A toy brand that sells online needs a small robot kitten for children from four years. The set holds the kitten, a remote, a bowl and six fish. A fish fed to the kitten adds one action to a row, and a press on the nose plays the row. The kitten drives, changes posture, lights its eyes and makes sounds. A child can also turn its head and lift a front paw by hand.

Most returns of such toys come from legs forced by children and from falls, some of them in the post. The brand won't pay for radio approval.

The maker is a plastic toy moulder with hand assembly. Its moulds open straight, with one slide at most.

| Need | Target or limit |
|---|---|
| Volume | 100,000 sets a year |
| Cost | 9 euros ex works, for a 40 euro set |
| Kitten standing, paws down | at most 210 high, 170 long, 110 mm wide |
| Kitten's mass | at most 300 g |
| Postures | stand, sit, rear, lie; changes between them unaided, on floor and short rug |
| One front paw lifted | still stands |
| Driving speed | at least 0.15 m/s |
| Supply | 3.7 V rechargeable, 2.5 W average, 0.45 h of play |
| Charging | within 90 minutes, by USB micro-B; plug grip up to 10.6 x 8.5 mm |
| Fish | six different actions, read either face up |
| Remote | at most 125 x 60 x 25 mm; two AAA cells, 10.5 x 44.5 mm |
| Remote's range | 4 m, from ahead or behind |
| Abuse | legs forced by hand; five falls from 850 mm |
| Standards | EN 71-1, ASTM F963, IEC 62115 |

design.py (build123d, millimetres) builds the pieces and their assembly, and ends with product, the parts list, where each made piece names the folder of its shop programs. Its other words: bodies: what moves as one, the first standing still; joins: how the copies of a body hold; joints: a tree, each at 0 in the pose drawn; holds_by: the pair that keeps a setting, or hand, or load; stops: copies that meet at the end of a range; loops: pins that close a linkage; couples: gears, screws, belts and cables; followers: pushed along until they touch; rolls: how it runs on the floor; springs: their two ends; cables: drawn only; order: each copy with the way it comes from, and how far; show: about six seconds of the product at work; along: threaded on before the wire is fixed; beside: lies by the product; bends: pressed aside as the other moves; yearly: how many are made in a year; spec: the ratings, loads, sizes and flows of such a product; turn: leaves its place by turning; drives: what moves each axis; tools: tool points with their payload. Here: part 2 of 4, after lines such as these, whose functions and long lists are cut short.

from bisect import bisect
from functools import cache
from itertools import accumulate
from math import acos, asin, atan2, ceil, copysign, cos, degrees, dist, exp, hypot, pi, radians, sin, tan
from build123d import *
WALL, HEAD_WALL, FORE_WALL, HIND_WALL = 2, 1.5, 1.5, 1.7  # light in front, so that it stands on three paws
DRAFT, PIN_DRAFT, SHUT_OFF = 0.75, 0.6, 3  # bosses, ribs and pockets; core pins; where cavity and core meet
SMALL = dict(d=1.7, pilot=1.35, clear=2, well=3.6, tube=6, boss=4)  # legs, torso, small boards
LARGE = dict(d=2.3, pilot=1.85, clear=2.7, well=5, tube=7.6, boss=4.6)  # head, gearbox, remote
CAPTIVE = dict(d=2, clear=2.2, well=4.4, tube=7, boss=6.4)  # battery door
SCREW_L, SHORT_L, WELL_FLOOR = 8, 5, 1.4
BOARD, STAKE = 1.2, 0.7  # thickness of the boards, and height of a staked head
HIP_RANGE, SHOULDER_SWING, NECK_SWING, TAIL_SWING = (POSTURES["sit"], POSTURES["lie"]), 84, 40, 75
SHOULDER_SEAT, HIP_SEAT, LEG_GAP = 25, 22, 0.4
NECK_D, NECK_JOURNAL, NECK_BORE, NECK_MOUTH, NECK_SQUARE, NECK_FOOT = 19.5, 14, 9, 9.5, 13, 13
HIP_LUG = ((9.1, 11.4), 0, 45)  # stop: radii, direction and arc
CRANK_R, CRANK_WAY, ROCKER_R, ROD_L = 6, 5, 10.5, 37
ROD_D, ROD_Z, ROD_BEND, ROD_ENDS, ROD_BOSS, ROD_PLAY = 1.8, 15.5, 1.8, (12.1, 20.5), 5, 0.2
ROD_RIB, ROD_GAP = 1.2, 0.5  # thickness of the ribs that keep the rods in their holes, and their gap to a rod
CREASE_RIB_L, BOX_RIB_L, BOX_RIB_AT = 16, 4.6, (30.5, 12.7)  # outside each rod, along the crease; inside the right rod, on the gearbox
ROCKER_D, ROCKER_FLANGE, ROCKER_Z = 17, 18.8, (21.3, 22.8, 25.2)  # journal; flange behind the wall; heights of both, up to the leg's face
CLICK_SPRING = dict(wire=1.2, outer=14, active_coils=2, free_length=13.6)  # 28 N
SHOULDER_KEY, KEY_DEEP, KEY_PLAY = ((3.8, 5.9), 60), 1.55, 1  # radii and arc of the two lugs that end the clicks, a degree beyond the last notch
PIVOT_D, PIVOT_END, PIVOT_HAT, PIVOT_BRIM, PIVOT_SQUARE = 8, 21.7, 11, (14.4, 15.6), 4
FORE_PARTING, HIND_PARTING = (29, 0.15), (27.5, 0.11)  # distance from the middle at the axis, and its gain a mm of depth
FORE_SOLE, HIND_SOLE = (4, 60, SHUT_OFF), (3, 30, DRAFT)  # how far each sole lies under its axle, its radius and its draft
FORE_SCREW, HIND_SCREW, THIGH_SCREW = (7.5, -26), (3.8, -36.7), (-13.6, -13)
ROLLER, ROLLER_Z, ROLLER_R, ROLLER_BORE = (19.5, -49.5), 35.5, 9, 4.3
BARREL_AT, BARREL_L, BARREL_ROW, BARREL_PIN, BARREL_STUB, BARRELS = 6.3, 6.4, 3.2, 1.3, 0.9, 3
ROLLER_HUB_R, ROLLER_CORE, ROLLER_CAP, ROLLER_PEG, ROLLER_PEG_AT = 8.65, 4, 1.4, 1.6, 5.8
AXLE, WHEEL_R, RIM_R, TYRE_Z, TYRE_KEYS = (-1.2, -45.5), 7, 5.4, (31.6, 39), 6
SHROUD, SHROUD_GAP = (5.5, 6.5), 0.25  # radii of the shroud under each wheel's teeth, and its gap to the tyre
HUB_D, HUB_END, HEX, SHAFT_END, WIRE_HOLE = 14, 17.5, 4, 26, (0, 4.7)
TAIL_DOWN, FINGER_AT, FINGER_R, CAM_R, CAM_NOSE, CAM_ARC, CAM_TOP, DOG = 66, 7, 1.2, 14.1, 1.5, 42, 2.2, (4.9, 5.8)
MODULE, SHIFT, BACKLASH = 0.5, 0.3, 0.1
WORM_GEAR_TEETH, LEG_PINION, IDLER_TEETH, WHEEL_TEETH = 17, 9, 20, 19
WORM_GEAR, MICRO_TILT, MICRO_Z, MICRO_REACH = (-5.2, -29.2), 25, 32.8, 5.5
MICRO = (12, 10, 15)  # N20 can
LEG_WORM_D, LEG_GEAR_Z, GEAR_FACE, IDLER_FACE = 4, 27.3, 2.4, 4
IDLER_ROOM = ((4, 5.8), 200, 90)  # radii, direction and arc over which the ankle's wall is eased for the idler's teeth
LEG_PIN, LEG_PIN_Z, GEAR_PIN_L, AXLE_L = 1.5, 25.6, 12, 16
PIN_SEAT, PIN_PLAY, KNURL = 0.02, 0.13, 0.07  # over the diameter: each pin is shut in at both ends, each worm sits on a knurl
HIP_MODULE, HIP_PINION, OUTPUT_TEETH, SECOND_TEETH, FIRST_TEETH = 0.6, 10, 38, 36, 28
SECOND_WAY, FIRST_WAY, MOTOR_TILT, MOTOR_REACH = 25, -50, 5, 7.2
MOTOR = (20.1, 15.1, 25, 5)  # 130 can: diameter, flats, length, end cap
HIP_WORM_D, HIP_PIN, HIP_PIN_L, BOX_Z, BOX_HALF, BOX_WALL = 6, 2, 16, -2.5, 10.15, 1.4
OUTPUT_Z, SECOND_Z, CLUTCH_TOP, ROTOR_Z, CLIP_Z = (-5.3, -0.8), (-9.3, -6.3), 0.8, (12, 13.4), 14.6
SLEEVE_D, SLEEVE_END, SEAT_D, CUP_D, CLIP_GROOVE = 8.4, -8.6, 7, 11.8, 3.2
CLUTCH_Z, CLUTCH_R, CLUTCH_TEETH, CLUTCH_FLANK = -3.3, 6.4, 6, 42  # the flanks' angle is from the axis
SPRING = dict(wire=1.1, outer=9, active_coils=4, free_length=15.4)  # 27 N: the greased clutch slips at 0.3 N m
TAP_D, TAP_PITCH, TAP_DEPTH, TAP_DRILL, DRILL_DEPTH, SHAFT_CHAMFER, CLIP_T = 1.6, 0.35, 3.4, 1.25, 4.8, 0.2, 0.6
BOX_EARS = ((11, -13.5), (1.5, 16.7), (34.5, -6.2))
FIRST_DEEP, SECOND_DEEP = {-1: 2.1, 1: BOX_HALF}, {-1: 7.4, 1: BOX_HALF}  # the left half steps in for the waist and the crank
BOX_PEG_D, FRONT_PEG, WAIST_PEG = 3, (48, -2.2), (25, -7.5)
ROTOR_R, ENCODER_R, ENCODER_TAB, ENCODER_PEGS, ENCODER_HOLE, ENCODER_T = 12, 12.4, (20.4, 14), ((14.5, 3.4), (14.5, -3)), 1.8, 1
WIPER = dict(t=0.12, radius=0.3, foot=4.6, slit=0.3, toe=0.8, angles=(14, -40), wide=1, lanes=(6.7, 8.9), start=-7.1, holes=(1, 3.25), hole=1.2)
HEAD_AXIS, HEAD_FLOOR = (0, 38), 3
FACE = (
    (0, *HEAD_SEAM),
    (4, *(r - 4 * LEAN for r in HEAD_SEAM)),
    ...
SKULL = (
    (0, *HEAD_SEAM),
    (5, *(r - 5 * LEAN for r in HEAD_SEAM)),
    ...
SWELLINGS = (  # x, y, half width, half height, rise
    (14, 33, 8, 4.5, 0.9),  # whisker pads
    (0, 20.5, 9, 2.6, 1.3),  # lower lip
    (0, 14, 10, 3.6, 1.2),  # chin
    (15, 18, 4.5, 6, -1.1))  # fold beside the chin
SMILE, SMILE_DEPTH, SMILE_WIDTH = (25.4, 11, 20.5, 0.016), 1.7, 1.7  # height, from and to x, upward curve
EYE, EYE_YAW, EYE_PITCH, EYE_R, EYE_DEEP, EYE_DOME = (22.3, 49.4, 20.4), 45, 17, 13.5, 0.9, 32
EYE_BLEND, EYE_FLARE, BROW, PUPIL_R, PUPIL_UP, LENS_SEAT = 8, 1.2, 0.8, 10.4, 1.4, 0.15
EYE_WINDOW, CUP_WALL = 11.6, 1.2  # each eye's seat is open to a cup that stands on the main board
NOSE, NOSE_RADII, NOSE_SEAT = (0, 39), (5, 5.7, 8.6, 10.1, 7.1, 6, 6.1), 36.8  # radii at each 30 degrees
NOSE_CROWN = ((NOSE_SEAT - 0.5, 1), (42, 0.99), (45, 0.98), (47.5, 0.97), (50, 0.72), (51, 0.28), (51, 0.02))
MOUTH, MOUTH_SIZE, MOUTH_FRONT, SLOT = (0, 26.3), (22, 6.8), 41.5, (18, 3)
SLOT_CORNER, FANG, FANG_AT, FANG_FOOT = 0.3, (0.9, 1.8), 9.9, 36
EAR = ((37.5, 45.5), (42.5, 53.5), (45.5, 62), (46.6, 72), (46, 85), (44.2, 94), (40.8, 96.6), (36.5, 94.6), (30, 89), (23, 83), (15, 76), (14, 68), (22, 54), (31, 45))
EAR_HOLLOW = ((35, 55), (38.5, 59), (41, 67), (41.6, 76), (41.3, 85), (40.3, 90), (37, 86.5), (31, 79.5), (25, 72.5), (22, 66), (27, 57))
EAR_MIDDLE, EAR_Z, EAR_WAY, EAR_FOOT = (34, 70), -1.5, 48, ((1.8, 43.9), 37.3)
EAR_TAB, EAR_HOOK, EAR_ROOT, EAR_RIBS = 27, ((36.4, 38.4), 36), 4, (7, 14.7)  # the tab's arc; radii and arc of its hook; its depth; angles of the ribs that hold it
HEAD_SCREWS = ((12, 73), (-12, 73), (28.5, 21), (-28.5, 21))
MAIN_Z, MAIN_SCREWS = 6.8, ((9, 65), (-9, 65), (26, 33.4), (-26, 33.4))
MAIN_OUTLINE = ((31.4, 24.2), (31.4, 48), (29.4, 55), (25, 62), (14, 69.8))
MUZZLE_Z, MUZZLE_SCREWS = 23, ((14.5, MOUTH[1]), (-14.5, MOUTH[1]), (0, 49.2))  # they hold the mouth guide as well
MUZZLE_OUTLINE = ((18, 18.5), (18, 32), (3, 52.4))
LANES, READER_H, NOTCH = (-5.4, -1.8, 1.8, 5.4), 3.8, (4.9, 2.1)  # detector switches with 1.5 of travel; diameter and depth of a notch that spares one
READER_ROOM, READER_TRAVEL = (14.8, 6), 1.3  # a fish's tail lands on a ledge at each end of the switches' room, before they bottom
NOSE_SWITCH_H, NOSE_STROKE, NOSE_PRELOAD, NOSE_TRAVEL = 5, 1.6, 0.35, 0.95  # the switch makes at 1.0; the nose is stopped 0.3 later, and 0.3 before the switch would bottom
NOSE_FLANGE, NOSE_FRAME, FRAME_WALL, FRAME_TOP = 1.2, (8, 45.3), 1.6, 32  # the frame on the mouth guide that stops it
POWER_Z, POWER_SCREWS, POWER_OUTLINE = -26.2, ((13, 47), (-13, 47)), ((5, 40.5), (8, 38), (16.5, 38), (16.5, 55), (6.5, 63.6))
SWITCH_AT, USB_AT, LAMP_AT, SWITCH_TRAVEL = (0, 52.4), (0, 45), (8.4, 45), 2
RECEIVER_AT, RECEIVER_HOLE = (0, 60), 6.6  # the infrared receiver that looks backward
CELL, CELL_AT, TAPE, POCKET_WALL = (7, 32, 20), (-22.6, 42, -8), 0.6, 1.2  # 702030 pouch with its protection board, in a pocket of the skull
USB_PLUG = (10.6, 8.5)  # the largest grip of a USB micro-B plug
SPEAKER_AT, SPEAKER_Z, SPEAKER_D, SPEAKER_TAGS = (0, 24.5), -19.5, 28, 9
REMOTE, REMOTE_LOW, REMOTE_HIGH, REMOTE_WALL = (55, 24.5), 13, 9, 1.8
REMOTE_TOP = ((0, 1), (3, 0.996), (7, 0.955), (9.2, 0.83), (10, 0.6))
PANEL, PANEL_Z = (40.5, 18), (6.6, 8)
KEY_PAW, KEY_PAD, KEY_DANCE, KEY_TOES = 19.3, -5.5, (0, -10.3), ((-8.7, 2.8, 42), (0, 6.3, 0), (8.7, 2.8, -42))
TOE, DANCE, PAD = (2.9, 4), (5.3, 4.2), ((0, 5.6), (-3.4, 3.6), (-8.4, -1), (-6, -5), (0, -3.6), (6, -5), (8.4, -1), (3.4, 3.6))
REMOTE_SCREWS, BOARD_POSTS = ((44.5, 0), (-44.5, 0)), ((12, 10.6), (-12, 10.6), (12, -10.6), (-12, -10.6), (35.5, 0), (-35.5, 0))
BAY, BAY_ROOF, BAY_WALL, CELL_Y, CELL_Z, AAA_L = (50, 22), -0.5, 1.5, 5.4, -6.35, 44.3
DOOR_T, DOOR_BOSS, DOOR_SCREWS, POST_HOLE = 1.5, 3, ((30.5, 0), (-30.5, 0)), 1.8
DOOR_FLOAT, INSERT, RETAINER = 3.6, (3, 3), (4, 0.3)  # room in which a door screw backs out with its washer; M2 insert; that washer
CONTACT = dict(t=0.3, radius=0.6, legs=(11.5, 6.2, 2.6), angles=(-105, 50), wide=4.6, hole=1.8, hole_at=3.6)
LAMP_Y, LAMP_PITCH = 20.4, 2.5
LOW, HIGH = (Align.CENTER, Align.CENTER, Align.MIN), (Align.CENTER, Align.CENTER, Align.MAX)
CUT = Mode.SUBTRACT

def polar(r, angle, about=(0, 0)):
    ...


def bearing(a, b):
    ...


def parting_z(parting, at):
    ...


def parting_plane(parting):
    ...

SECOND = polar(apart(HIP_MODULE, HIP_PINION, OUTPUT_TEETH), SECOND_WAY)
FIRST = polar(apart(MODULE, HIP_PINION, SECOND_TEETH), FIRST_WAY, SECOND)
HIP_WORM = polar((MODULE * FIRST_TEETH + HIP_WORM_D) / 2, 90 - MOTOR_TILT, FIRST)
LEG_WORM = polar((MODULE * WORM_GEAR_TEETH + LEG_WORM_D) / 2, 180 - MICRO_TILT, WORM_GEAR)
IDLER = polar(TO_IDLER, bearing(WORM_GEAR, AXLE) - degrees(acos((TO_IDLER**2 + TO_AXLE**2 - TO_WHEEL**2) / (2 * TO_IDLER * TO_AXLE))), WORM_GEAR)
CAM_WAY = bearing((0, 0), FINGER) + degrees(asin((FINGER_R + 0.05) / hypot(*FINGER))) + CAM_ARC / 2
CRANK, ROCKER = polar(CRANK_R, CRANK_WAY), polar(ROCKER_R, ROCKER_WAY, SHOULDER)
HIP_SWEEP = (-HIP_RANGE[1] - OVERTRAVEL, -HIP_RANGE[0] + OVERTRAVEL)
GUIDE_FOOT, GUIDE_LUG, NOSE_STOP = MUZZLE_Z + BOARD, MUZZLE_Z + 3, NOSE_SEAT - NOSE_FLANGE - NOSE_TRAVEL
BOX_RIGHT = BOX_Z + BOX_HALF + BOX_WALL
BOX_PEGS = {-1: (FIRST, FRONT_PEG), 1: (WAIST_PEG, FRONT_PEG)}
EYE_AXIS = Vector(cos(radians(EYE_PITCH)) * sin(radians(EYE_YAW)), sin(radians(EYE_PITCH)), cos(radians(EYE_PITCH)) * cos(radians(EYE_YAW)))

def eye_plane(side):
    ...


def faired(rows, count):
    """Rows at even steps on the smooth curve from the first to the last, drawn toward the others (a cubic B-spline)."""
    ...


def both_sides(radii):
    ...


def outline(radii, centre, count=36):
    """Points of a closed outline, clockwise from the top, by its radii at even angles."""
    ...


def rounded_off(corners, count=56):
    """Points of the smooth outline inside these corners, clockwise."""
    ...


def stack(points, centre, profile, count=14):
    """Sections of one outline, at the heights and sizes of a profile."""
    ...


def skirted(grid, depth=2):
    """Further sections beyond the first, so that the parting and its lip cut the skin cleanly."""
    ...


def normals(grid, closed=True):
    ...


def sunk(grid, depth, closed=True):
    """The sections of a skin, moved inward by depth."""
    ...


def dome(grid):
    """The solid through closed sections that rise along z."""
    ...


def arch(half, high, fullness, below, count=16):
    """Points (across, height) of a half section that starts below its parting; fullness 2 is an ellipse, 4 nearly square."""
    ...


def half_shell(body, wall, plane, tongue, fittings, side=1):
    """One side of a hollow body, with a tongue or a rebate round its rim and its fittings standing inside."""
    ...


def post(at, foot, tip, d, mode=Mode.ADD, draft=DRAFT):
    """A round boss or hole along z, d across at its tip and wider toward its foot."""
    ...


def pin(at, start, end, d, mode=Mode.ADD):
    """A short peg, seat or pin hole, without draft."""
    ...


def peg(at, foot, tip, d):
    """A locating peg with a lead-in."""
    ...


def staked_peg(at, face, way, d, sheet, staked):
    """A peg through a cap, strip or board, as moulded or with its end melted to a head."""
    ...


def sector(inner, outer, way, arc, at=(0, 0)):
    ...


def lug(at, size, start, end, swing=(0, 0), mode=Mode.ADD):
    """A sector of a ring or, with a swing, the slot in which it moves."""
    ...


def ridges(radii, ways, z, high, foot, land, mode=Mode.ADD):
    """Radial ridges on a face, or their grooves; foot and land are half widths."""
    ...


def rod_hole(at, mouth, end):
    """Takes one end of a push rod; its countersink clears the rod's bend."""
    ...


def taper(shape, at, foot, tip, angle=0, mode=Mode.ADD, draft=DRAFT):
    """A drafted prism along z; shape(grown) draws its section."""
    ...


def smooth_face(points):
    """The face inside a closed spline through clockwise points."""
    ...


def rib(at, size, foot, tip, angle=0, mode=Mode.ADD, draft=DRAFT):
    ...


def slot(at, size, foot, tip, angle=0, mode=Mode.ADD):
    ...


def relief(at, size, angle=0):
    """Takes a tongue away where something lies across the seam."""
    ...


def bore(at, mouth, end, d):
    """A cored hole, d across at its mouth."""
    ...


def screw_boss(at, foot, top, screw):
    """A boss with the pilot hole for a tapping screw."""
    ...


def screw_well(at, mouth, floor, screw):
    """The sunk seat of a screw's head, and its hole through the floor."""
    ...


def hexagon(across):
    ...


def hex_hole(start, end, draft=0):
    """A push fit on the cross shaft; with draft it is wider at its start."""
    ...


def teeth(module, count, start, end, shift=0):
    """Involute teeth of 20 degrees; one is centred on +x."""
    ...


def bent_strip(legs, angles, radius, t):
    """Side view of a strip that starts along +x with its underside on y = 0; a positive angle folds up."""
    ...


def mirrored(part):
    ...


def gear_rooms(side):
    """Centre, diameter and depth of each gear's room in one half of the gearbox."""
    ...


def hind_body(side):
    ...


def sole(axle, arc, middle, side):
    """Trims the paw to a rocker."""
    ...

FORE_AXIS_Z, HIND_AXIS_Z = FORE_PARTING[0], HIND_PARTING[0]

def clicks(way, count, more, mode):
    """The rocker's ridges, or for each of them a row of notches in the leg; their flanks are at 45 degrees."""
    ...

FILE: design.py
def make_shoulder_pivot():
    """Screwed to the leg; the spring under its brim draws the leg on to the rocker, and its crown meets the rocker if the leg is pulled."""
    with BuildPart() as pivot:
        pin((0, 0), *PIVOT_BRIM, CLICK_SPRING["outer"] + 0.4)
        post((0, 0), PIVOT_BRIM[1], PIVOT_END, PIVOT_HAT)
        post((0, 0), PIVOT_BRIM[0], PIVOT_END - WALL, PIVOT_HAT - 3, CUT)
        rib((0, 0), (PIVOT_SQUARE, PIVOT_SQUARE), PIVOT_END, FORE_AXIS_Z - WELL_FLOOR)
        pin((0, 0), PIVOT_BRIM[0], FORE_AXIS_Z, SMALL["pilot"], CUT)
    return pivot.part


def make_shoulder_rocker():
    """Turns in the wall of the chest, with its arm along x."""
    back, wall, face = ROCKER_Z
    (inner, outer), arc = SHOULDER_KEY
    arm, mouth = (ROCKER_R, 0), ROD_Z + ROD_D / 2 + 0.1
    with BuildPart() as rocker:
        with BuildSketch(Plane.XY.offset(back)):
            Circle(ROCKER_FLANGE / 2)
            SlotCenterPoint((ROCKER_R / 2, 0), arm, ROD_BOSS + 1)
            Circle(CLICK_SPRING["outer"] / 2 + 0.25, mode=CUT)
        extrude(amount=wall - back)
        pin((0, 0), wall, face, ROCKER_D)
        pin((0, 0), wall, face, PIVOT_D + 0.15, CUT)
        for way in (90, 270):
            lug((0, 0), ((inner, outer), way, arc), face - KEY_DEEP, face + 1, (-SHOULDER_SWING / 2 - KEY_PLAY, SHOULDER_SWING / 2 + KEY_PLAY), CUT)
        clicks(0, 1, 0, Mode.ADD)
        post(arm, back, mouth, ROD_BOSS, draft=5)
        rod_hole(arm, mouth, ROD_ENDS[1] + 0.4)
    return rocker.part


def make_push_rod():
    """Cranked at both ends, and shut in between the gearbox and a rib of the torso."""
    with BuildPart() as rod:
        with BuildLine() as path:
            FilletPolyline((0, 0, ROD_ENDS[0]), (0, 0, ROD_Z), (ROD_L, 0, ROD_Z), (ROD_L, 0, ROD_ENDS[1]), radius=ROD_BEND)
        with BuildSketch(Plane.XY.offset(ROD_ENDS[0])):
            Circle(ROD_D / 2)
        sweep(path=path.wire())
    return rod.part


def barrel_places():
    """Each barrel of a front roller, with its own z along its pins: two rows, half a pitch apart."""
    return [Rot(0, 0, -90 + 360 * (k + row / 2) / BARRELS) * Location((BARREL_AT, 0, BARREL_ROW * (1 - 2 * row)), (90, 0, 0)) for row in (0, 1) for k in range(BARRELS)]


def roller_section(radius):
    """The hub's three lobes between the barrels of the upper row."""
    Circle(radius)
    with PolarLocations(BARREL_AT + 1, BARRELS, -90):
        Rectangle(2 * (ROLLER_R - BARREL_AT) + 2.4, BARREL_L + 0.4, mode=CUT)


def make_roller_hub(staked=True):
    with BuildPart() as row:
        with BuildSketch():
            roller_section(ROLLER_HUB_R)
        extrude(amount=ROLLER_CORE, taper=DRAFT)
        pin((0, 0), 0, 0.35, 2 * ROLLER_HUB_R - 0.2)
        post((0, 0), ROLLER_CORE, 0, ROLLER_BORE, CUT)
        with BuildSketch(Plane.XY.offset(BARREL_ROW - BARREL_PIN / 2 - 0.1)):  # seats of the barrels' pins, with room for a gate's stub
            with PolarLocations(BARREL_AT, BARRELS, -90):
                RectangleRounded(BARREL_PIN + 0.2, BARREL_L + 2 * BARREL_STUB + 0.8, 0.6)
        extrude(amount=ROLLER_CORE, mode=CUT)
        for k in range(BARRELS):
            staked_peg(polar(ROLLER_PEG_AT, 90 + 360 * k / BARRELS), ROLLER_CORE, 1, ROLLER_PEG, ROLLER_CAP - STAKE, staked)
    with BuildPart() as hub:
        add(row.part)
        add(row.part.mirror(Plane.XY).rotate(Axis.Z, 180))
    return hub.part


def make_roller_cap():
    with BuildPart() as cap:
        with BuildSketch(Plane.XY.offset(ROLLER_CORE)):
            roller_section(ROLLER_HUB_R - 0.1)
            Circle(ROLLER_BORE / 2 + 0.05, mode=CUT)
        extrude(amount=ROLLER_CAP)
        with Locations((0, 0, ROLLER_CORE + ROLLER_CAP)), PolarLocations(ROLLER_PEG_AT, BARRELS, 90):  # the staked heads lie flush
            CounterBoreHole(ROLLER_PEG / 2 + 0.07, 0.75 * ROLLER_PEG + 0.1, STAKE)
    return cap.part


def make_roller_barrel():
    half, pin_r, tip = BARREL_L / 2, BARREL_PIN / 2, BARREL_L / 2 + BARREL_STUB
    end = (ROLLER_R**2 - half**2) ** 0.5 - BARREL_AT
    with BuildPart() as barrel:
        with BuildSketch(Plane.XZ):
            with BuildLine():
                Polyline((end, half - 0.05), (pin_r, half), (pin_r, tip), (0, tip), (0, -tip), (pin_r, -tip), (pin_r, -half), (end, 0.05 - half))
                ThreePointArc((end, 0.05 - half), (ROLLER_R - BARREL_AT, 0), (end, half - 0.05))
            make_face()
        revolve(axis=Axis.Z)
    return barrel.part


MICRO_WAY = 90 - MICRO_TILT
LEG_GEAR_TOP = MICRO_Z + GEAR_FACE / 2
WHEEL_SIDES, SHROUD_TOP = (LEG_GEAR_Z - 0.2, TYRE_Z[1] + 0.6), TYRE_Z[0] - SHROUD_GAP


def hind_fittings(side):
    foot = MICRO_Z + side * 14
    with BuildPart() as fittings:
        along = lambda s, aside=0: polar(aside, MICRO_WAY + 90, polar(MICRO_REACH + s, MICRO_WAY, LEG_WORM))
        for s in (3, MICRO[2] - 3):  # cradle of the wheel motor
            rib(along(s), (1.2, MICRO[0] + 14), foot, MICRO_Z - 1.5 if side > 0 else MICRO_Z - 4.3, MICRO_WAY)
        for s, aside in ((-0.8, 1.5), (MICRO[2] + 0.8, 0)):
            rib(along(s, aside), (1.2, 5), foot, MICRO_Z + side * 2.8, MICRO_WAY)
        rib(along(MICRO[2] / 2), (MICRO[2] - 1, MICRO[0] + 0.1), MICRO_Z - side * 8, MICRO_Z + side * (MICRO[1] / 2 + 0.05), MICRO_WAY, CUT)
        for at in (WORM_GEAR, IDLER):
            post(at, foot, LEG_GEAR_TOP + 0.2 if side > 0 else LEG_GEAR_Z - 0.2, 3.4)
        post(AXLE, foot, MICRO_Z, 5.4)
        if side > 0:
            post((0, 0), foot, HIND_AXIS_Z, SMALL["tube"])
            screw_boss(HIND_SCREW, foot, parting_z(HIND_PARTING, HIND_SCREW), SMALL)
            post(THIGH_SCREW, foot, parting_z(HIND_PARTING, THIGH_SCREW), SMALL["boss"])
        else:
            post((0, 0), foot, HIND_AXIS_Z, HEX + 3.2)
            for at in (HIND_SCREW, THIGH_SCREW):
                post(at, foot, parting_z(HIND_PARTING, at), SMALL["tube"])
            rib((AXLE[0], AXLE[1] - HIND_SOLE[0]), (4 * WHEEL_R, 4), foot, SHROUD_TOP)  # the sole is shut beside the tyre
    return fittings.part


def wheel_pocket(side, mode=CUT):
    post(AXLE, MICRO_Z - side * 3, WHEEL_SIDES[1] if side > 0 else SHROUD_TOP, 2 * WHEEL_R + 0.7, mode)
    if side < 0:
        post(AXLE, MICRO_Z, WHEEL_SIDES[0], 2 * SHROUD[0], mode)


def wheel_well(side):
    """Room for the wheel, and the knob on the paw that seats its axle."""
    face = WHEEL_SIDES[side > 0]
    wheel_pocket(side)
    with BuildPart() as knob:
        Cone(2.5, 1.9, 3 if side > 0 else 2.6, align=LOW)
        fillet(knob.edges().sort_by(Axis.Z)[-1], 1.2)
    add(Location((*AXLE, face + side * 0.1), (90 - 90 * side, 0, 0)) * knob.part)


@cache
def make_right_hind_leg_outer():
    with BuildPart() as shell:
        add(half_shell(hind_body(1), HIND_WALL, parting_plane(HIND_PARTING), False, hind_fittings(1)))
        sole(AXLE, HIND_SOLE, MICRO_Z, 1)
        wheel_well(1)
        post(WORM_GEAR, MICRO_Z - 3, LEG_GEAR_TOP + 0.2, MODULE * (WORM_GEAR_TEETH + 2) + 0.6, CUT)  # the ankle is eased round the worm gear
        for at in (WORM_GEAR, IDLER):
            pin(at, MICRO_Z, LEG_PIN_Z + GEAR_PIN_L + 0.2, LEG_PIN + PIN_PLAY, CUT)
        pin(AXLE, MICRO_Z, LEG_PIN_Z + AXLE_L + 0.2, LEG_PIN + PIN_PLAY, CUT)
        screw_well((0, 0), 47, HIND_AXIS_Z, SMALL)
        seam_z = parting_z(HIND_PARTING, THIGH_SCREW)
        bore(THIGH_SCREW, seam_z - 0.2, seam_z + SHORT_L - WELL_FLOOR + 0.6, SMALL["pilot"])
    return shell.part


@cache
def make_right_hind_leg_inner():
    face = HIP_SEAT + LEG_GAP
    (inner, outer), way, arc = IDLER_ROOM
    with BuildPart() as shell:
        add(half_shell(hind_body(-1), HIND_WALL, parting_plane(HIND_PARTING), True, hind_fittings(-1), -1))
        sole(AXLE, HIND_SOLE, MICRO_Z, -1)
        with BuildSketch(Plane.XY.offset(SHROUD_TOP)):  # shroud round the wheel's teeth
            with Locations(AXLE):
                Circle(SHROUD[1])
            split(bisect_by=Plane.XZ.offset(1.6 - AXLE[1]))
        extrude(amount=SHROUD_TOP - WHEEL_SIDES[0] + HIND_WALL, dir=(0, 0, -1), taper=DRAFT)
        wheel_well(-1)
        taper(lambda grown: sector(inner, outer + grown / 2, way, arc), IDLER, MICRO_Z, LEG_GEAR_Z - 0.4, mode=CUT)
        with BuildPart() as hub:  # turns in the torso; the motor's wires pass beside the shaft
            post((0, 0), face + 0.5, HUB_END, HUB_D - 0.1)
            pin((0, 0), face + 0.5, HIP_SEAT + 0.2, HUB_D + 3)
            lug((0, 0), HIP_LUG, HIP_SEAT - WALL, face + 0.5)
            post((0, 0), HUB_END - 1, face - 0.4, HUB_D - 2.6, CUT)
            post((0, 0), face, HUB_END, HEX + 2.8)
        hex_hole(HUB_END - 1, SHAFT_END, PIN_DRAFT)
        pin((0, 0), face, HIND_AXIS_Z + 1, SMALL["clear"], CUT)
        pin(WIRE_HOLE, face - 1, face + HIND_WALL + 0.5, 1.8, CUT)
        for at in (WORM_GEAR, IDLER, AXLE):
            pin(at, MICRO_Z, LEG_PIN_Z, LEG_PIN + PIN_SEAT, CUT)
        for at in (HIND_SCREW, THIGH_SCREW):
            screw_well(at, face - 3, parting_z(HIND_PARTING, at), SMALL)
        slot(polar(2, 180, THIGH_SCREW), (7, SMALL["well"] + 0.2), face - 3, parting_z(HIND_PARTING, THIGH_SCREW) - WELL_FLOOR - 0.8, mode=CUT)  # that well runs out at the back of the thigh
    return shell.part


def make_left_hind_leg_outer():
    return mirrored(make_right_hind_leg_outer())


def make_left_hind_leg_inner():
    return mirrored(make_right_hind_leg_inner())


# ---------------------------------------------------------------- Head

def head_grid(rows, count, points):
    return skirted([[Vector(x, y, z) for x, y in outline(both_sides(radii), HEAD_AXIS, points)] for z, *radii in faired(rows, count)])


def eased(share):
    share = min(max(share, 0), 1)
    return share * share * (3 - 2 * share)


def modelled(p, normal, depth):
    """A point of the fair face, sunk by depth and moved by muzzle, smile, brows and eye sockets."""
    x, y, side = abs(p.X), p.Y, copysign(1, p.X)
    rise = sum(high * exp(-((x - a) / wide) ** 2 - ((y - b) / tall) ** 2) for a, b, wide, tall, high in SWELLINGS)
    level, start, end, curve = SMILE
    rise -= SMILE_DEPTH * exp(-((y - level - curve * max(x - start, 0) ** 2) / SMILE_WIDTH) ** 2) * eased((end + 4 - x) / 9) * eased(x / start)
    socket = eye_plane(side)
    eye = socket.to_local_coords(p)
    beyond = hypot(eye.X, eye.Y) - EYE_R
    near = eased(1 - beyond / EYE_BLEND) * eased(x / 7)
    rise = rise * (1 - near) + BROW * exp(-((beyond - 4.5) / 2.5) ** 2) * eased(eye.Y / 8) * eased(x / 7) - 0.4 * depth * near
    press = normal * (1 - eased((34 - x) / 12)) + Vector(0, 0, eased((34 - x) / 12))  # beside the muzzle the socket sinks along the mould's pull
    return p + (normal * rise - press * (near * eye.Z / max(press.dot(socket.z_dir), 0.6))) * eased((p.Z - 1) / 9) - normal * depth


def with_neck_floor(body, depth):
    return body.split(Plane((0, HEAD_FLOOR + depth, 0), (1, 0, 0), (0, 1, -tan(radians(DRAFT)))))


@cache
def face_body(depth):
    grid = head_grid(FACE, 50, 84)
    return with_neck_floor(dome([[modelled(p, n, depth) for p, n in zip(*row)] for row in zip(grid, normals(grid))]), depth)


@cache
def skull_body(depth):
    return with_neck_floor(dome(sunk(head_grid(SKULL, 24, 42), depth)), depth)


def nose_outline(more=0):
    return outline([r + more for r in both_sides(NOSE_RADII)], NOSE)


def mouth_outline(grown):
    """The open mouth: a lens with blunt corners."""
    half, high = (MOUTH_SIZE[0] + grown) / 2, (MOUTH_SIZE[1] + grown) / 2
    upper = arch(half, high, 2.7, 0, 12)
    smooth_face([*upper, *[(x, -y) for x, y in upper[-2:0:-1]]])


def nose_section(more):
    return lambda grown: smooth_face(nose_outline(more + grown / 2))


def eye_seat(side):
    """A shallow cone, open enough to leave the mould along z."""
    with BuildPart() as seat:
        Cone(EYE_R + 0.1 - EYE_DEEP * EYE_FLARE, EYE_R + 0.1 + 5 * EYE_FLARE, 5 + EYE_DEEP, align=LOW)
    return eye_plane(side).offset(-EYE_DEEP).location * seat.part


def ear_ribs(hooks):
    """Ribs inside the seam, which lie on the ears' tabs; in the skull the tabs hook behind the outer two."""
    (inner, outer), _ = EAR_HOOK
    for side in (1, -1):
        for aside, start in zip(EAR_RIBS, (inner, outer + 0.05 if hooks else inner)):
            for way in (90 - side * EAR_WAY - aside, 90 - side * EAR_WAY + aside):
                rib(polar(start + 4, way, HEAD_AXIS), (8, 1.2), 24, 0, way)


def ear_slots():
    def section(grown):
        sector(EAR_HOOK[0][0] - 1, EAR_HOOK[0][1] + 8, 0, EAR_TAB + degrees((grown + 0.05) / EAR_HOOK[0][1]))
    for side in (1, -1):
        taper(section, HEAD_AXIS, -1, EAR_ROOT - EAR_Z + 0.03, 90 - side * EAR_WAY, draft=SHUT_OFF)


def neck_key(mode=CUT):
    with Locations(Plane.XZ.offset(-HEAD_FLOOR - HEAD_WALL / 2)):
        Box(NECK_SQUARE + 0.1, NECK_SQUARE + 0.1, WALL + 3, rotation=(0, 0, 45), mode=mode)


CUP_AT, CUP_WAY = tuple(Vector(EYE) - EYE_AXIS * EYE_DEEP)[:2], degrees(atan2(EYE_AXIS.Y, EYE_AXIS.X))


def light_cups(foot, tip, more=0, mode=Mode.ADD):
    """Each eye's window, as seen along the mould's pull."""
    for side in (1, -1):
        taper(lambda grown: Ellipse(EYE_WINDOW * EYE_AXIS.Z + more + grown / 2, EYE_WINDOW + more + grown / 2), (side * CUP_AT[0], CUP_AT[1]), foot, tip, side * CUP_WAY, mode, PIN_DRAFT)


def make_face_shell():
    with BuildPart() as fittings:
        for at in HEAD_SCREWS:
            screw_boss(at, 34, 0, LARGE)
        for at in MAIN_SCREWS:
            screw_boss(at, 36, MAIN_Z + BOARD, LARGE)
        for at in MUZZLE_SCREWS:
            screw_boss(at, 44, GUIDE_LUG, LARGE)
        light_cups(34, MAIN_Z + BOARD + 0.03, CUP_WALL + 0.2)
        ear_ribs(False)
        taper(nose_section(1.5), (0, 0), 50, NOSE_SEAT)
    with BuildPart() as shell:
        add(half_shell(face_body, HEAD_WALL, Plane.XY, True, fittings.part))
        with BuildPart(mode=CUT):
            add([eye_seat(1), eye_seat(-1)])
            light_cups(MAIN_Z, 32)
            taper(nose_section(0.2), (0, 0), NOSE_SEAT - 1, 52)
            taper(lambda grown: mouth_outline(grown + 0.3), MOUTH, 30, 50)
        neck_key()
        relief((0, HEAD_FLOOR + HEAD_WALL / 2), (2**0.5 * NECK_SQUARE + 1, WALL + 3))
        for way in (90 - EAR_WAY, 90 + EAR_WAY):
            relief(polar(EAR_HOOK[0][1] + 1.5, way, HEAD_AXIS), (6, radians(EAR_TAB) * (EAR_HOOK[0][1] + 6)), way)
    return shell.part


def make_rear_head_shell():
    """Drawn facing forward and mirrored."""
    with BuildPart() as fittings:
        for at in HEAD_SCREWS:
            post(at, 30, 0, LARGE["tube"])
        for at in POWER_SCREWS:
            screw_boss(at, 36, -POWER_Z + BOARD, SMALL)
        post(SPEAKER_AT, 36, -SPEAKER_Z - 1.2, SPEAKER_D + 2.6)
        pin(SPEAKER_AT, 0, -SPEAKER_Z, SPEAKER_D + 0.3, CUT)
        post(SPEAKER_AT, -SPEAKER_Z, 36, SPEAKER_D - 2.2, CUT)
        ear_ribs(True)
        x, y, z = CELL_AT[0], CELL_AT[1], -CELL_AT[2]
        wall = x + CELL[0] / 2 + TAPE + POCKET_WALL / 2
        rib((wall, y), (POCKET_WALL, CELL[1] + 1.2 + 2 * POCKET_WALL), 36, z - 4, draft=PIN_DRAFT)
        for end in (-1, 1):  # end walls, and two ribs under the cell; outward it is free to swell
            rib((wall - 10, y + end * (CELL[1] + 1.2 + POCKET_WALL) / 2), (20, POCKET_WALL), 36, z + 3, draft=PIN_DRAFT)
            rib((wall - 10, y + end * CELL[1] / 5), (20, POCKET_WALL), 36, z + CELL[2] / 2 + 0.1, draft=PIN_DRAFT)
    with BuildPart() as shell:
        add(half_shell(skull_body, HEAD_WALL, Plane.XY, False, fittings.part))
        with BuildPart(mode=CUT):
            ear_slots()
            for row, wide in enumerate((11, 17, 20, 17)):
                slot((0, SPEAKER_AT[1] + 4 * row - 5.5), (wide, 1.8), 22, 37)
            rib(SWITCH_AT, (5.2, 2.6), 29, 37)
            taper(lambda grown: RectangleRounded(USB_PLUG[0] + 0.4 + grown, USB_PLUG[1] + 0.4 + grown, 1.5), USB_AT, 29, 37)
            post(LAMP_AT, 29, 37, 1.8)
            post(RECEIVER_AT, 27, 37, RECEIVER_HOLE)
        for at in HEAD_SCREWS:
            screw_well(at, 30, 0, LARGE)
        neck_key()
    return mirrored(shell.part)


def ear():
    """The left ear, about its own parting."""
    points, hollow = rounded_off(EAR), rounded_off(EAR_HOLLOW, 44)
    profile = ((-4.6, 0.03), (-4.6, 0.45), (-3.9, 0.8), (-2, 0.975), (0, 1.01), (2, 0.985), (3.6, 0.9), (4, 0.75), (4, 0.5))
    with BuildPart() as part:
        add(dome(stack(points, EAR_MIDDLE, profile, 48)))
        add(dome(stack(hollow, (33, 71), ((-0.8, 0.03), (-0.8, 0.5), (0.4, 0.85), (3, 1.02), (5, 1.15)), 16)), mode=CUT)
        for way in (-1, 1):  # its foot follows the head
            post(EAR_FOOT[0], 6 * way, 0, 2 * EAR_FOOT[1], CUT)
        with BuildSketch(Plane.XY.offset(-EAR_ROOT)) as tab:  # it fills its slot, and is cemented in
            (inner, outer), arc = EAR_HOOK
            sector(inner, outer + 8, 90 - EAR_WAY, EAR_TAB, HEAD_AXIS)
            sector(inner, outer, 90 - EAR_WAY, arc, HEAD_AXIS)
            with Locations(EAR_FOOT[0]):
                Circle(EAR_FOOT[1] + 0.6, mode=Mode.INTERSECT)
        extrude(tab.sketch, EAR_ROOT - EAR_Z - 0.03, dir=(0, 0, 1))
    return part.part


def make_left_ear():
    return ear()


def make_right_ear():
    with BuildPart() as other:
        add(ear().mirror(Plane.YZ))
    return other.part

def eye_dome(lift):
    with Locations((0, 0, lift - (EYE_DOME**2 - EYE_R**2) ** 0.5)):
        Sphere(EYE_DOME, rotation=(90, 0, 0), mode=Mode.INTERSECT)


def make_eye_ring():
    """Translucent, and lit from behind."""
    with BuildPart() as ring:
        with Locations((0, 0, -EYE_DEEP + 0.03)):
            Cone(EYE_R - EYE_DEEP * EYE_FLARE, EYE_R - 0.3, EYE_DEEP - 0.28, align=LOW)
        pin((0, 0), -0.25, 4, 2 * EYE_R - 0.6)
        eye_dome(0.15)
        pin((0, PUPIL_UP), LENS_SEAT, 5, 2 * PUPIL_R + 0.1, CUT)
        pin((0, PUPIL_UP), -2, 5, 2 * PUPIL_R - 3, CUT)
    return ring.part


def make_eye_lens():
    """Black to the eye and clear to infrared."""
    with BuildPart() as lens:
        pin((0, PUPIL_UP), LENS_SEAT, 5, 2 * PUPIL_R)
        eye_dome(0.4)
    return lens.part


NOSE_STEM_END = MUZZLE_Z + BOARD + NOSE_SWITCH_H - NOSE_PRELOAD


def make_nose_button():
    with BuildPart() as nose:
        add(dome(stack(nose_outline(), NOSE, NOSE_CROWN, 18)))
        with BuildSketch(Plane.XY.offset(NOSE_SEAT)):  # flange behind the face
            nose_section(1.1)(0)
        extrude(amount=-NOSE_FLANGE)
        hollow = ((NOSE_SEAT - 2, 1.03), (42, 1), (45, 0.985), (47, 0.96), (48.8, 0.7), (49.4, 0.3), (49.4, 0.02))
        add(dome(stack(nose_outline(-1.5), NOSE, hollow, 18)), mode=CUT)
        for turn in (0, 90):  # stem
            rib(NOSE, (4.4, 1), 49.7, NOSE_STEM_END + 1, turn, draft=PIN_DRAFT)
            rib(NOSE, (3, 0.9), NOSE_STEM_END + 2, NOSE_STEM_END, turn)
    return nose.part


def reader_room(mode=CUT):
    """Room for the switches that read a fish."""
    rib(MOUTH, READER_ROOM, GUIDE_FOOT - 1, GUIDE_FOOT + READER_H + 0.2, mode=mode, draft=SHUT_OFF)


def make_mouth_guide():
    with BuildPart() as guide:
        taper(mouth_outline, MOUTH, GUIDE_FOOT + 3, MOUTH_FRONT)
        with Locations(Location((0, MOUTH[1], MOUTH_FRONT - 24), (90, 0, 0))):
            Cylinder(24, 20, mode=Mode.INTERSECT)  # the teeth follow the jaw
        rib(MOUTH, (MOUTH_SIZE[0] + 1.4, MOUTH_SIZE[1] + 1.8), GUIDE_FOOT, GUIDE_FOOT + READER_H + 1.6)
        with BuildSketch(Plane.XY.offset(FANG_FOOT)):  # the gape runs on to the corners of the mouth, under two fangs
            with Locations(MOUTH):
                Rectangle(MOUTH_SIZE[0] + 2, SLOT[1])
            with Locations(*[(x, MOUTH[1] + SLOT[1] / 2) for x in (-FANG_AT, FANG_AT)]):
                Ellipse(*FANG, mode=CUT)
        extrude(amount=MOUTH_FRONT - FANG_FOOT, mode=CUT)
        half, top, start = *NOSE_FRAME, MOUTH[1] + MOUTH_SIZE[1] / 2
        rib((0, top), (2 * half + FRAME_WALL, FRAME_WALL), GUIDE_FOOT, FRAME_TOP)
        for x in (-half, half):  # the nose's flange comes down on these walls, which lead a blow to the three screws
            rib((x, (start + top) / 2), (FRAME_WALL, top - start), GUIDE_FOOT, FRAME_TOP)
            rib((x, NOSE[1] + 0.5), (FRAME_WALL - 0.2, 6), FRAME_TOP, NOSE_STOP)
        with BuildSketch(Plane.XY.offset(GUIDE_FOOT)):
            with Locations(MOUTH):
                SlotCenterToCenter(2 * MUZZLE_SCREWS[0][0], 6)
            with Locations(MUZZLE_SCREWS[2]):
                Circle(3)
            Polygon((-half, top), (half, top), *[polar(3, way, MUZZLE_SCREWS[2]) for way in (45, 135)], align=None)
            with Locations(*MUZZLE_SCREWS):
                Circle(LARGE["clear"] / 2, mode=CUT)
        extrude(amount=GUIDE_LUG - GUIDE_FOOT)
        taper(lambda grown: RectangleRounded(SLOT[0] + grown, SLOT[1] + grown, SLOT_CORNER), MOUTH, MOUTH_FRONT + 1, GUIDE_FOOT + READER_H - READER_TRAVEL, mode=CUT)
        reader_room()
    return guide.part


def make_touch_foil():
    """Copper tape under the crown."""
    with BuildPart() as foil:
        with Locations((0, 78, 10)):
            Box(12, 16, 14)
        add(skull_body(HEAD_WALL + 0.03), mode=Mode.INTERSECT)
        add(skull_body(HEAD_WALL + 0.15), mode=CUT)
    return mirrored(foil.part)


def board(corners, screws, hole, thickness=BOARD):
    """A bare board, symmetric about x = 0; corners are those of its +x side."""
    with BuildPart() as part:
        with BuildSketch():
            Polygon(*corners, *[(-x, y) for x, y in corners[::-1]], align=None)
            with Locations(*screws):
                Circle(hole / 2, mode=CUT)
        extrude(amount=thickness)
    return part.part


def make_main_board():
    return board(MAIN_OUTLINE, MAIN_SCREWS, LARGE["clear"])


def make_muzzle_board():
    return board(MUZZLE_OUTLINE, MUZZLE_SCREWS, LARGE["clear"])


def make_power_board():
    return board(POWER_OUTLINE, POWER_SCREWS, SMALL["clear"])


# ---------------------------------------------------------------- Drives

def worm(pitch_d, start, end, reach, bore, hub=0):
    """One start, right-handed, about the motor's front face; a groove is centred on +x at z = reach."""
    lead, slope = pi * MODULE, tan(radians(20))
    tip, root = pitch_d / 2 + 0.9 * MODULE, pitch_d / 2 - 1.15 * MODULE
    half = lambda r: lead / 4 + 0.08 + (r - pitch_d / 2) * slope
    with BuildPart() as turn:
        with BuildSketch(Plane.XZ):
            Polygon((root, -half(root)), (tip + 0.1, -half(tip + 0.1)), (tip + 0.1, half(tip + 0.1)), (root, half(root)), align=None)
        sweep(path=Edge.make_helix(lead, lead, pitch_d / 2), is_frenet=True)
    with BuildPart() as part:
        with Locations(Rot(0, 0, 45)):
            pin((0, 0), start, end, 2 * tip)
        for k in range(-4, 3):
            add(Pos(0, 0, reach + k * lead) * turn.part, mode=CUT)
        if hub:
            pin((0, 0), start - hub, start, 2 * root - 0.2)
        pin((0, 0), 0, end + 1, bore - 0.02, CUT)
    return part.part


def make_hip_worm():
    return worm(HIP_WORM_D, MOTOR_REACH - 3.2, MOTOR_REACH + 3.2, MOTOR_REACH, 2, 2.2)


def make_wheel_worm():
    return worm(LEG_WORM_D, MICRO_REACH - 2.8, MICRO_REACH + 2.6, MICRO_REACH, 1)


def make_leg_worm_gear():
    with BuildPart() as gear:
        teeth(MODULE, WORM_GEAR_TEETH, MICRO_Z - GEAR_FACE / 2, LEG_GEAR_TOP)
        teeth(MODULE, LEG_PINION, LEG_GEAR_Z, MICRO_Z - GEAR_FACE / 2, SHIFT)
        pin((0, 0), LEG_GEAR_Z, LEG_GEAR_TOP, LEG_PIN + PIN_PLAY, CUT)
    return gear.part


def make_leg_idler():
    with BuildPart() as gear:
        teeth(MODULE, IDLER_TEETH, LEG_GEAR_Z, LEG_GEAR_Z + IDLER_FACE)
        post((0, 0), LEG_GEAR_Z + IDLER_FACE, LEG_GEAR_TOP, 3.4)
        pin((0, 0), LEG_GEAR_Z, LEG_GEAR_TOP, LEG_PIN + PIN_PLAY, CUT)
    return gear.part


def rim_section(more=0):
    """The rim is splined, so that the tyre can't slip round."""
    Circle(RIM_R + more)
    with PolarLocations(RIM_R, TYRE_KEYS):
        Circle(0.7 - more, mode=CUT)


def make_hind_wheel():
    with BuildPart() as wheel:
        teeth(MODULE, WHEEL_TEETH, LEG_GEAR_Z, TYRE_Z[0])
        with BuildSketch(Plane.XY.offset(TYRE_Z[0])):
            rim_section()
        extrude(amount=TYRE_Z[1] - TYRE_Z[0] + 0.1)
        post((0, 0), TYRE_Z[1] + 1, TYRE_Z[0] + 1, 2 * RIM_R - 3.6, CUT)
        post((0, 0), TYRE_Z[0] + 1, WHEEL_SIDES[1] - 0.2, 3.6)
        pin((0, 0), LEG_GEAR_Z, WHEEL_SIDES[1], LEG_PIN + PIN_PLAY, CUT)
    return wheel.part


def make_tyre():
    with BuildPart() as tyre:
        pin((0, 0), *TYRE_Z, 2 * WHEEL_R)
        fillet(tyre.edges().filter_by(GeomType.CIRCLE), 0.7)
        with BuildSketch(Plane.XY.offset(TYRE_Z[0])):
            rim_section(-0.15)
        extrude(amount=TYRE_Z[1] - TYRE_Z[0], mode=CUT)
    return tyre.part


HIP_GEAR_FOOT, HIP_PIN_Z = SECOND_Z[0] - 0.4, BOX_Z - BOX_HALF - 0.4


def make_hip_worm_gear():
    with BuildPart() as gear:
        teeth(MODULE, FIRST_TEETH, BOX_Z - 1.6, BOX_Z + 1.6)
        teeth(MODULE, HIP_PINION, HIP_GEAR_FOOT, BOX_Z - 1.6, SHIFT)
        pin((0, 0), BOX_Z, OUTPUT_Z[1] + 0.3, 4.4)
        pin((0, 0), HIP_GEAR_FOOT, 1, HIP_PIN + PIN_PLAY, CUT)
    return gear.part


def make_hip_second_gear():
    with BuildPart() as gear:
        teeth(MODULE, SECOND_TEETH, *SECOND_Z)
        teeth(HIP_MODULE, HIP_PINION, SECOND_Z[1], OUTPUT_Z[1] + 0.3, SHIFT)
        pin((0, 0), HIP_GEAR_FOOT, SECOND_Z[0], 4.4)
        pin((0, 0), HIP_GEAR_FOOT, 1, HIP_PIN + PIN_PLAY, CUT)
    return gear.part


def clutch_teeth(more, mode):
    """Ridges on the sleeve's flange; under overload the gear rides up on them, against the spring."""
    ways = [360 * k / CLUTCH_TEETH for k in range(CLUTCH_TEETH)]
    ridges((CLUTCH_R - 2.2 - more, CLUTCH_R - 0.2 + more), ways, CLUTCH_Z, 1 + more, 0.3 + tan(radians(CLUTCH_FLANK)), 0.3 - 0.5 * more, mode)


def make_hip_output_gear():
    with BuildPart() as gear:
        teeth(HIP_MODULE, OUTPUT_TEETH, *OUTPUT_Z)
        pin((0, 0), OUTPUT_Z[0], CLUTCH_Z, HIP_MODULE * OUTPUT_TEETH - 5, CUT)
        pin((0, 0), *OUTPUT_Z, SEAT_D + 0.1, CUT)
        clutch_teeth(0.15, CUT)
    return gear.part


def dogs(start, end, play=0, mode=Mode.ADD):
    for way in (CAM_WAY, CAM_WAY + 180):
        lug((0, 0), ((DOG[0] - play, DOG[1] + play), way, CAM_ARC + 2), start, end, (-degrees(play / DOG[1]), degrees(play / DOG[1])), mode)


def make_clutch_disc():
    """Pressure plate and tail cam. The rotor turns it by two dogs, on which it slides even under load."""
    with BuildPart() as disc:
        lug((0, 0), ((DOG[0] + 0.1, CAM_R), CAM_WAY, CAM_ARC), OUTPUT_Z[1], CAM_TOP)
        fillet(disc.edges().filter_by(Axis.Z).sort_by_distance((0, 0, 0))[-2:], CAM_NOSE)
        pin((0, 0), OUTPUT_Z[1], CLUTCH_TOP, 2 * DOG[1] + 0.4)
        dogs(CLUTCH_TOP, CLUTCH_TOP + 3)
        pin((0, 0), CLUTCH_TOP, CLUTCH_TOP + 3, SPRING["outer"] - 2 * SPRING["wire"] - 0.3)
        post((0, 0), CLUTCH_TOP + 3, OUTPUT_Z[1], HEX / cos(radians(30)) + 0.12, CUT)
    return disc.part


def coil_spring(spring, length):
    with BuildPart() as coil:
        pin((0, 0), 0, length, spring["outer"])
        pin((0, 0), 0, length, spring["outer"] - 2 * spring["wire"], CUT)
    return coil.part


def make_clutch_spring():
    return coil_spring(SPRING, ROTOR_Z[0] - CLUTCH_TOP)


def make_click_spring():
    return coil_spring(CLICK_SPRING, ROCKER_Z[1] - PIVOT_BRIM[1])


def make_gear_sleeve():
    with BuildPart() as sleeve:
        post((0, 0), OUTPUT_Z[0], SLEEVE_END, SLEEVE_D)
        pin((0, 0), OUTPUT_Z[0], CLUTCH_Z, 2 * CLUTCH_R)
        post((0, 0), CLUTCH_Z, OUTPUT_Z[1] - 0.3, SEAT_D - 0.16)
        clutch_teeth(0, Mode.ADD)
        hex_hole(SLEEVE_END, OUTPUT_Z[0], PIN_DRAFT)
        hex_hole(0, OUTPUT_Z[0], PIN_DRAFT)
    return sleeve.part


CRANK_Z = (BOX_Z - SECOND_DEEP[-1] - BOX_WALL - 0.3, ROD_D / 2 + 0.1 - ROD_Z)


def make_hip_crank():
    """The left crank; its hub turns in the gearbox. On the right the encoder's rotor is the crank."""
    with BuildPart() as crank:
        with BuildSketch(Plane.XY.offset(CRANK_Z[1]).rotated((0, 0, CRANK_WAY))):
            Circle(SLEEVE_D / 2 + 0.6)
            SlotCenterPoint((CRANK_R / 2, 0), (CRANK_R, 0), ROD_BOSS)
        extrude(amount=CRANK_Z[0] - CRANK_Z[1])
        post((0, 0), CRANK_Z[0], SLEEVE_END, SLEEVE_D - 0.08)
        pin((0, 0), CRANK_Z[1], -CLIP_Z, SEAT_D)
        hex_hole(SLEEVE_END, -CLIP_Z, PIN_DRAFT)
        rod_hole(CRANK, *CRANK_Z[::-1])
    return crank.part


WIPER_GAP = ROTOR_Z[0] - BOX_RIGHT - ENCODER_T
WIPER_BEND, WIPER_SLOPE = 2 * WIPER["radius"] + WIPER["t"], radians(WIPER["angles"][0])
WIPER_LEGS = (WIPER["foot"], (WIPER_GAP - WIPER["t"] - WIPER_BEND * (1 - cos(WIPER_SLOPE))) / sin(WIPER_SLOPE), WIPER["toe"])
WIPER_MIDDLE = sum(WIPER["lanes"]) / 2
WIPER_PLACE = Plane((-WIPER_MIDDLE, WIPER["start"], ROTOR_Z[0]), (0, 1, 0), (0, 0, -1)).location


def make_encoder_rotor(staked=True):
    with BuildPart() as rotor:
        pin((0, 0), *ROTOR_Z, 2 * ROTOR_R)
        post((0, 0), ROTOR_Z[0], CLUTCH_TOP + 1.2, CUP_D - 0.2)
        post((0, 0), 0, ROTOR_Z[0], SPRING["outer"] + 0.3, CUT)
        dogs(CLUTCH_TOP, CLUTCH_TOP + 4.2, 0.12, CUT)
        pin((0, 0), ROTOR_Z[0] - 2, CLIP_Z, SPRING["outer"] - 2 * SPRING["wire"] - 0.3)
        for along in WIPER["holes"]:
            staked_peg((-WIPER_MIDDLE, WIPER["start"] + along), ROTOR_Z[0], -1, WIPER["hole"] - 0.1, WIPER["t"], staked)
        slot(polar(CRANK_R / 2, CRANK_WAY), (CRANK_R + ROD_BOSS, ROD_BOSS), ROTOR_Z[1], -CRANK_Z[1], CRANK_WAY)
        hex_hole(0, CLIP_Z)
        rod_hole(CRANK, -CRANK_Z[1], ROTOR_Z[0])
    return rotor.part


def make_encoder_wiper():
    wide = WIPER["lanes"][1] - WIPER["lanes"][0] + WIPER["wide"]
    with BuildPart() as wiper:
        add(Solid.extrude(Plane.XZ.offset(-wide / 2) * bent_strip(WIPER_LEGS, WIPER["angles"], WIPER["radius"], WIPER["t"]), (0, -wide, 0)))
        with Locations((WIPER["foot"] - WIPER["slit"], 0, 0)):
            Box(12, wide - 2 * WIPER["wide"], 8, align=(Align.MIN, Align.CENTER, Align.CENTER), mode=CUT)
        for along in WIPER["holes"]:
            pin((along, 0), -1, 1, WIPER["hole"], CUT)
    return wiper.part


def make_encoder_board():
    with BuildPart() as part:
        with BuildSketch():
            Circle(ENCODER_R)
            Rectangle(*ENCODER_TAB, align=(Align.MIN, Align.CENTER))
            Circle(CUP_D / 2 + 0.4, mode=CUT)
            with Locations(*ENCODER_PEGS):
                Circle(ENCODER_HOLE / 2, mode=CUT)
        extrude(amount=ENCODER_T)
    return part.part


def make_cross_shaft():
    with BuildPart() as shaft:
        with BuildSketch():
            hexagon(HEX)
        extrude(amount=SHAFT_END, both=True)
        with BuildSketch(Plane.XZ):
            Polygon((TAP_D / 2, SHAFT_END), (TAP_D / 2, SHAFT_END - TAP_DEPTH), (TAP_DRILL / 2, SHAFT_END - TAP_DEPTH), (TAP_DRILL / 2, SHAFT_END - DRILL_DEPTH), (0, SHAFT_END - DRILL_DEPTH - 0.3 * TAP_DRILL), (0, SHAFT_END), align=None)
            Polygon(*[(HEX / 2 - SHAFT_CHAMFER + out, SHAFT_END - down) for out, down in ((0, 0), (1, 1), (1, 0))], align=None)
            with Locations((CLIP_GROOVE / 2, CLIP_Z)):
                Rectangle(2, CLIP_T + 0.1, align=Align.MIN)
            mirror(about=Plane.XZ)
        revolve(axis=Axis.Z, mode=CUT)
    return shaft.part


MOTOR_WAY = -MOTOR_TILT


def along_motor(s):
    """A point on the hip motor's axis, s behind its front face."""
    return polar(MOTOR_REACH + s, MOTOR_WAY, HIP_WORM)


CAN = MOTOR[2] - MOTOR[3] + 0.1


def motor_window(side, mode=CUT):
    """The motor's end cap stands out of the gearbox; the window's rim holds the can."""
    rib(along_motor(CAN), (8, MOTOR[1] - 1.2), BOX_Z, BOX_Z + side * (BOX_HALF - 0.45), MOTOR_WAY, mode, SHUT_OFF)


def gearbox_half(side, staked=True):
    """side 1 is the right half, with the pilot holes and the encoder's pegs."""
    floor, face = BOX_Z + side * BOX_HALF, BOX_Z + side * (BOX_HALF + BOX_WALL)
    with BuildPart() as half:
        for at, d, deep in gear_rooms(side):
            post(at, BOX_Z, BOX_Z + side * (deep + BOX_WALL), d + 2 * BOX_WALL)
        rib(along_motor(CAN / 2), (CAN + 2 * BOX_WALL, MOTOR[1] + 0.1 + 2 * BOX_WALL), BOX_Z, face, MOTOR_WAY)
        rib(along_motor(-6 - BOX_WALL / 2), (12 + BOX_WALL, HIP_WORM_D + 2 + 2 * BOX_WALL), BOX_Z, face, MOTOR_WAY)
        for at, toward in zip(BOX_EARS, ((7, -6), (0, 0), along_motor(6))):
            top = BOX_Z + (8.8 if side > 0 else -2)
            post(at, BOX_Z, top, LARGE["boss"] + 0.4)
            rib(polar(2.4, bearing(at, toward), at), (4.8, 2.6), BOX_Z, top, bearing(at, toward))
        for at, d, deep in gear_rooms(side):
            post(at, BOX_Z, BOX_Z + side * deep, d, CUT)
        rib(along_motor(CAN / 2), (CAN, MOTOR[1] + 0.05), BOX_Z, floor, MOTOR_WAY, CUT)
        motor_window(side)
        if side > 0:  # its wall is left out where the tail's cam swings
            edges = [CAM_WAY + HIP_SWEEP[0] - CAM_ARC / 2 - 2, CAM_WAY, CAM_WAY + HIP_SWEEP[1] + CAM_ARC / 2 + 2]
            with BuildPart(mode=CUT):
                taper(lambda grown: Polygon((grown, 0), *[polar(2 * CAM_R, way, (grown, 0)) for way in edges], align=None), (0, 0), face + 1, BOX_Z)
                post((0, 0), BOX_Z, face + 1, gear_rooms(side)[0][1] - 0.3, CUT)
        rib(along_motor(-6 - BOX_WALL / 2), (12 - BOX_WALL, HIP_WORM_D + 2), BOX_Z, floor, MOTOR_WAY, CUT)
        with Locations(Plane((*along_motor(0), BOX_Z), z_dir=(*polar(1, MOTOR_WAY), 0))):
            Cylinder(3.1, 6, mode=CUT)
        for at in (FIRST, SECOND):
            post(at, BOX_Z + side * SECOND_DEEP[side], face, 4.6)
            post(at, floor, OUTPUT_Z[1] + 0.5 if side > 0 else HIP_GEAR_FOOT - 0.2, 4.2)
            pin(at, BOX_Z, HIP_PIN_Z + (HIP_PIN_L + 0.4) * (side > 0), HIP_PIN + (PIN_PLAY if side > 0 else PIN_SEAT), CUT)
        pin((0, 0), BOX_Z, face, CUP_D + 0.2 if side > 0 else SLEEVE_D + 0.25, CUT)
        for at in BOX_EARS:
            bore(at, BOX_Z, BOX_Z + side * 7.4, LARGE["pilot" if side > 0 else "clear"])
        for at in BOX_PEGS[side]:
            peg(at, face, face + side * 2.5, BOX_PEG_D)
        if side > 0:  # this rib keeps the rod in its rocker; on the left the gearbox's own face does
            rib(BOX_RIB_AT, (ROD_RIB, BOX_RIB_L), face, ROD_Z - ROD_D / 2 - ROD_GAP)
        for at in ENCODER_PEGS * (side > 0):
            staked_peg(at, face, 1, ENCODER_HOLE - 0.1, ENCODER_T, staked)
    return half.part


def make_right_gearbox_half(staked=True):
    return gearbox_half(1, staked)


def make_left_gearbox_half():
    return gearbox_half(-1)


# ---------------------------------------------------------------- Remote

def oval(size, count=48):
    return [(size[0] * sin(2 * pi * i / count), size[1] * cos(2 * pi * i / count)) for i in range(count)]


def oval_prism(size, foot, tip, mode=Mode.ADD):
    with BuildSketch(Plane.XY.offset(foot), mode=Mode.PRIVATE) as section:
        Ellipse(*size)
    extrude(section.sketch, tip - foot, mode=mode)


@cache
def remote_body(profile, high, depth):
    return dome(sunk(skirted(stack(oval(REMOTE), (0, 0), profile, 22)), depth)).split(Plane.XY.offset(high - depth), Keep.BOTTOM)


def lamp_holder():
    rib((0, LAMP_Y + 1.5), (6.4, 5), REMOTE_LOW, 0)


def lamp_seat(mode=CUT):
    with Locations(Plane((0, LAMP_Y, 0), z_dir=(0, 1, 0))):
        Cylinder(1.55, 12, mode=mode)
        Cylinder(1.95, 1.05, align=LOW, mode=mode)


def keys(more, mode=Mode.ADD):
    """Two paw prints and the dance key."""
    for paw in (-KEY_PAW, KEY_PAW):
        smooth_face([(paw + x * (1 + more / 7), KEY_PAD + y * (1 + more / 4.2)) for x, y in rounded_off(PAD, 24)])
        with Locations(*[Location((paw + x, y), turn) for x, y, turn in KEY_TOES]):
            Ellipse(TOE[0] + more, TOE[1] + more)
    with Locations(KEY_DANCE):
        Ellipse(DANCE[0] + more, DANCE[1] + more)


def make_remote_top():
    with BuildPart() as fittings:
        oval_prism((PANEL[0] + 1.3, PANEL[1] + 1.7), PANEL_Z[0] - 1.1, REMOTE_HIGH)
        for at in REMOTE_SCREWS:
            post(at, REMOTE_HIGH, 0, LARGE["boss"])
        lamp_holder()
    with BuildPart() as shell:
        add(half_shell(lambda depth: remote_body(REMOTE_TOP, REMOTE_HIGH, depth), REMOTE_WALL, Plane.XY, False, fittings.part))
        oval_prism((PANEL[0] + 0.1, PANEL[1] + 0.1), PANEL_Z[0], REMOTE_HIGH + 1, CUT)
        oval_prism((PANEL[0] - 1.2, PANEL[1] - 1.1), PANEL_Z[0] - 2, PANEL_Z[0], CUT)
        for at in REMOTE_SCREWS:
            bore(at, 0, SCREW_L - WELL_FLOOR + 0.6, LARGE["pilot"])
        lamp_seat()
    return shell.part


ROOF_TOP, INSERT_TOP = BAY_ROOF + BAY_WALL, REMOTE_LOW - DOOR_BOSS - DOOR_FLOAT
CONTACT_MID = CONTACT["radius"] + CONTACT["t"] / 2
CONTACT_REACH = CONTACT["legs"][0] + CONTACT_MID * (2 * sin(radians(-CONTACT["angles"][0])) - 1) + CONTACT["legs"][1] * cos(radians(CONTACT["angles"][0])) - CONTACT["t"] / 2
CONTACT_PLACES = [Rot(0, 0, turn) * Pos(AAA_L / 2 - CONTACT_REACH, y, ROOF_TOP) for turn in (0, 180) for y in (CELL_Y, -CELL_Y)]
TAG_X = AAA_L / 2 - CONTACT_REACH + 1  # a wire is soldered to each contact behind its stake


def door_outline(more):
    RectangleRounded(BAY[0] + 2.4 + more, BAY[1] + 2.4 + more, 1.5)
    SlotCenterToCenter(2 * DOOR_SCREWS[0][0], CAPTIVE["tube"] + more)


def contact_windows(more=0):
    for place in CONTACT_PLACES:
        rib((copysign(BAY[0] / 2 - 1.75, place.position.X), place.position.Y), (3.2 + more, CONTACT["wide"] + 0.5 + more), -BAY_ROOF + 1, -ROOF_TOP - 1, mode=CUT)
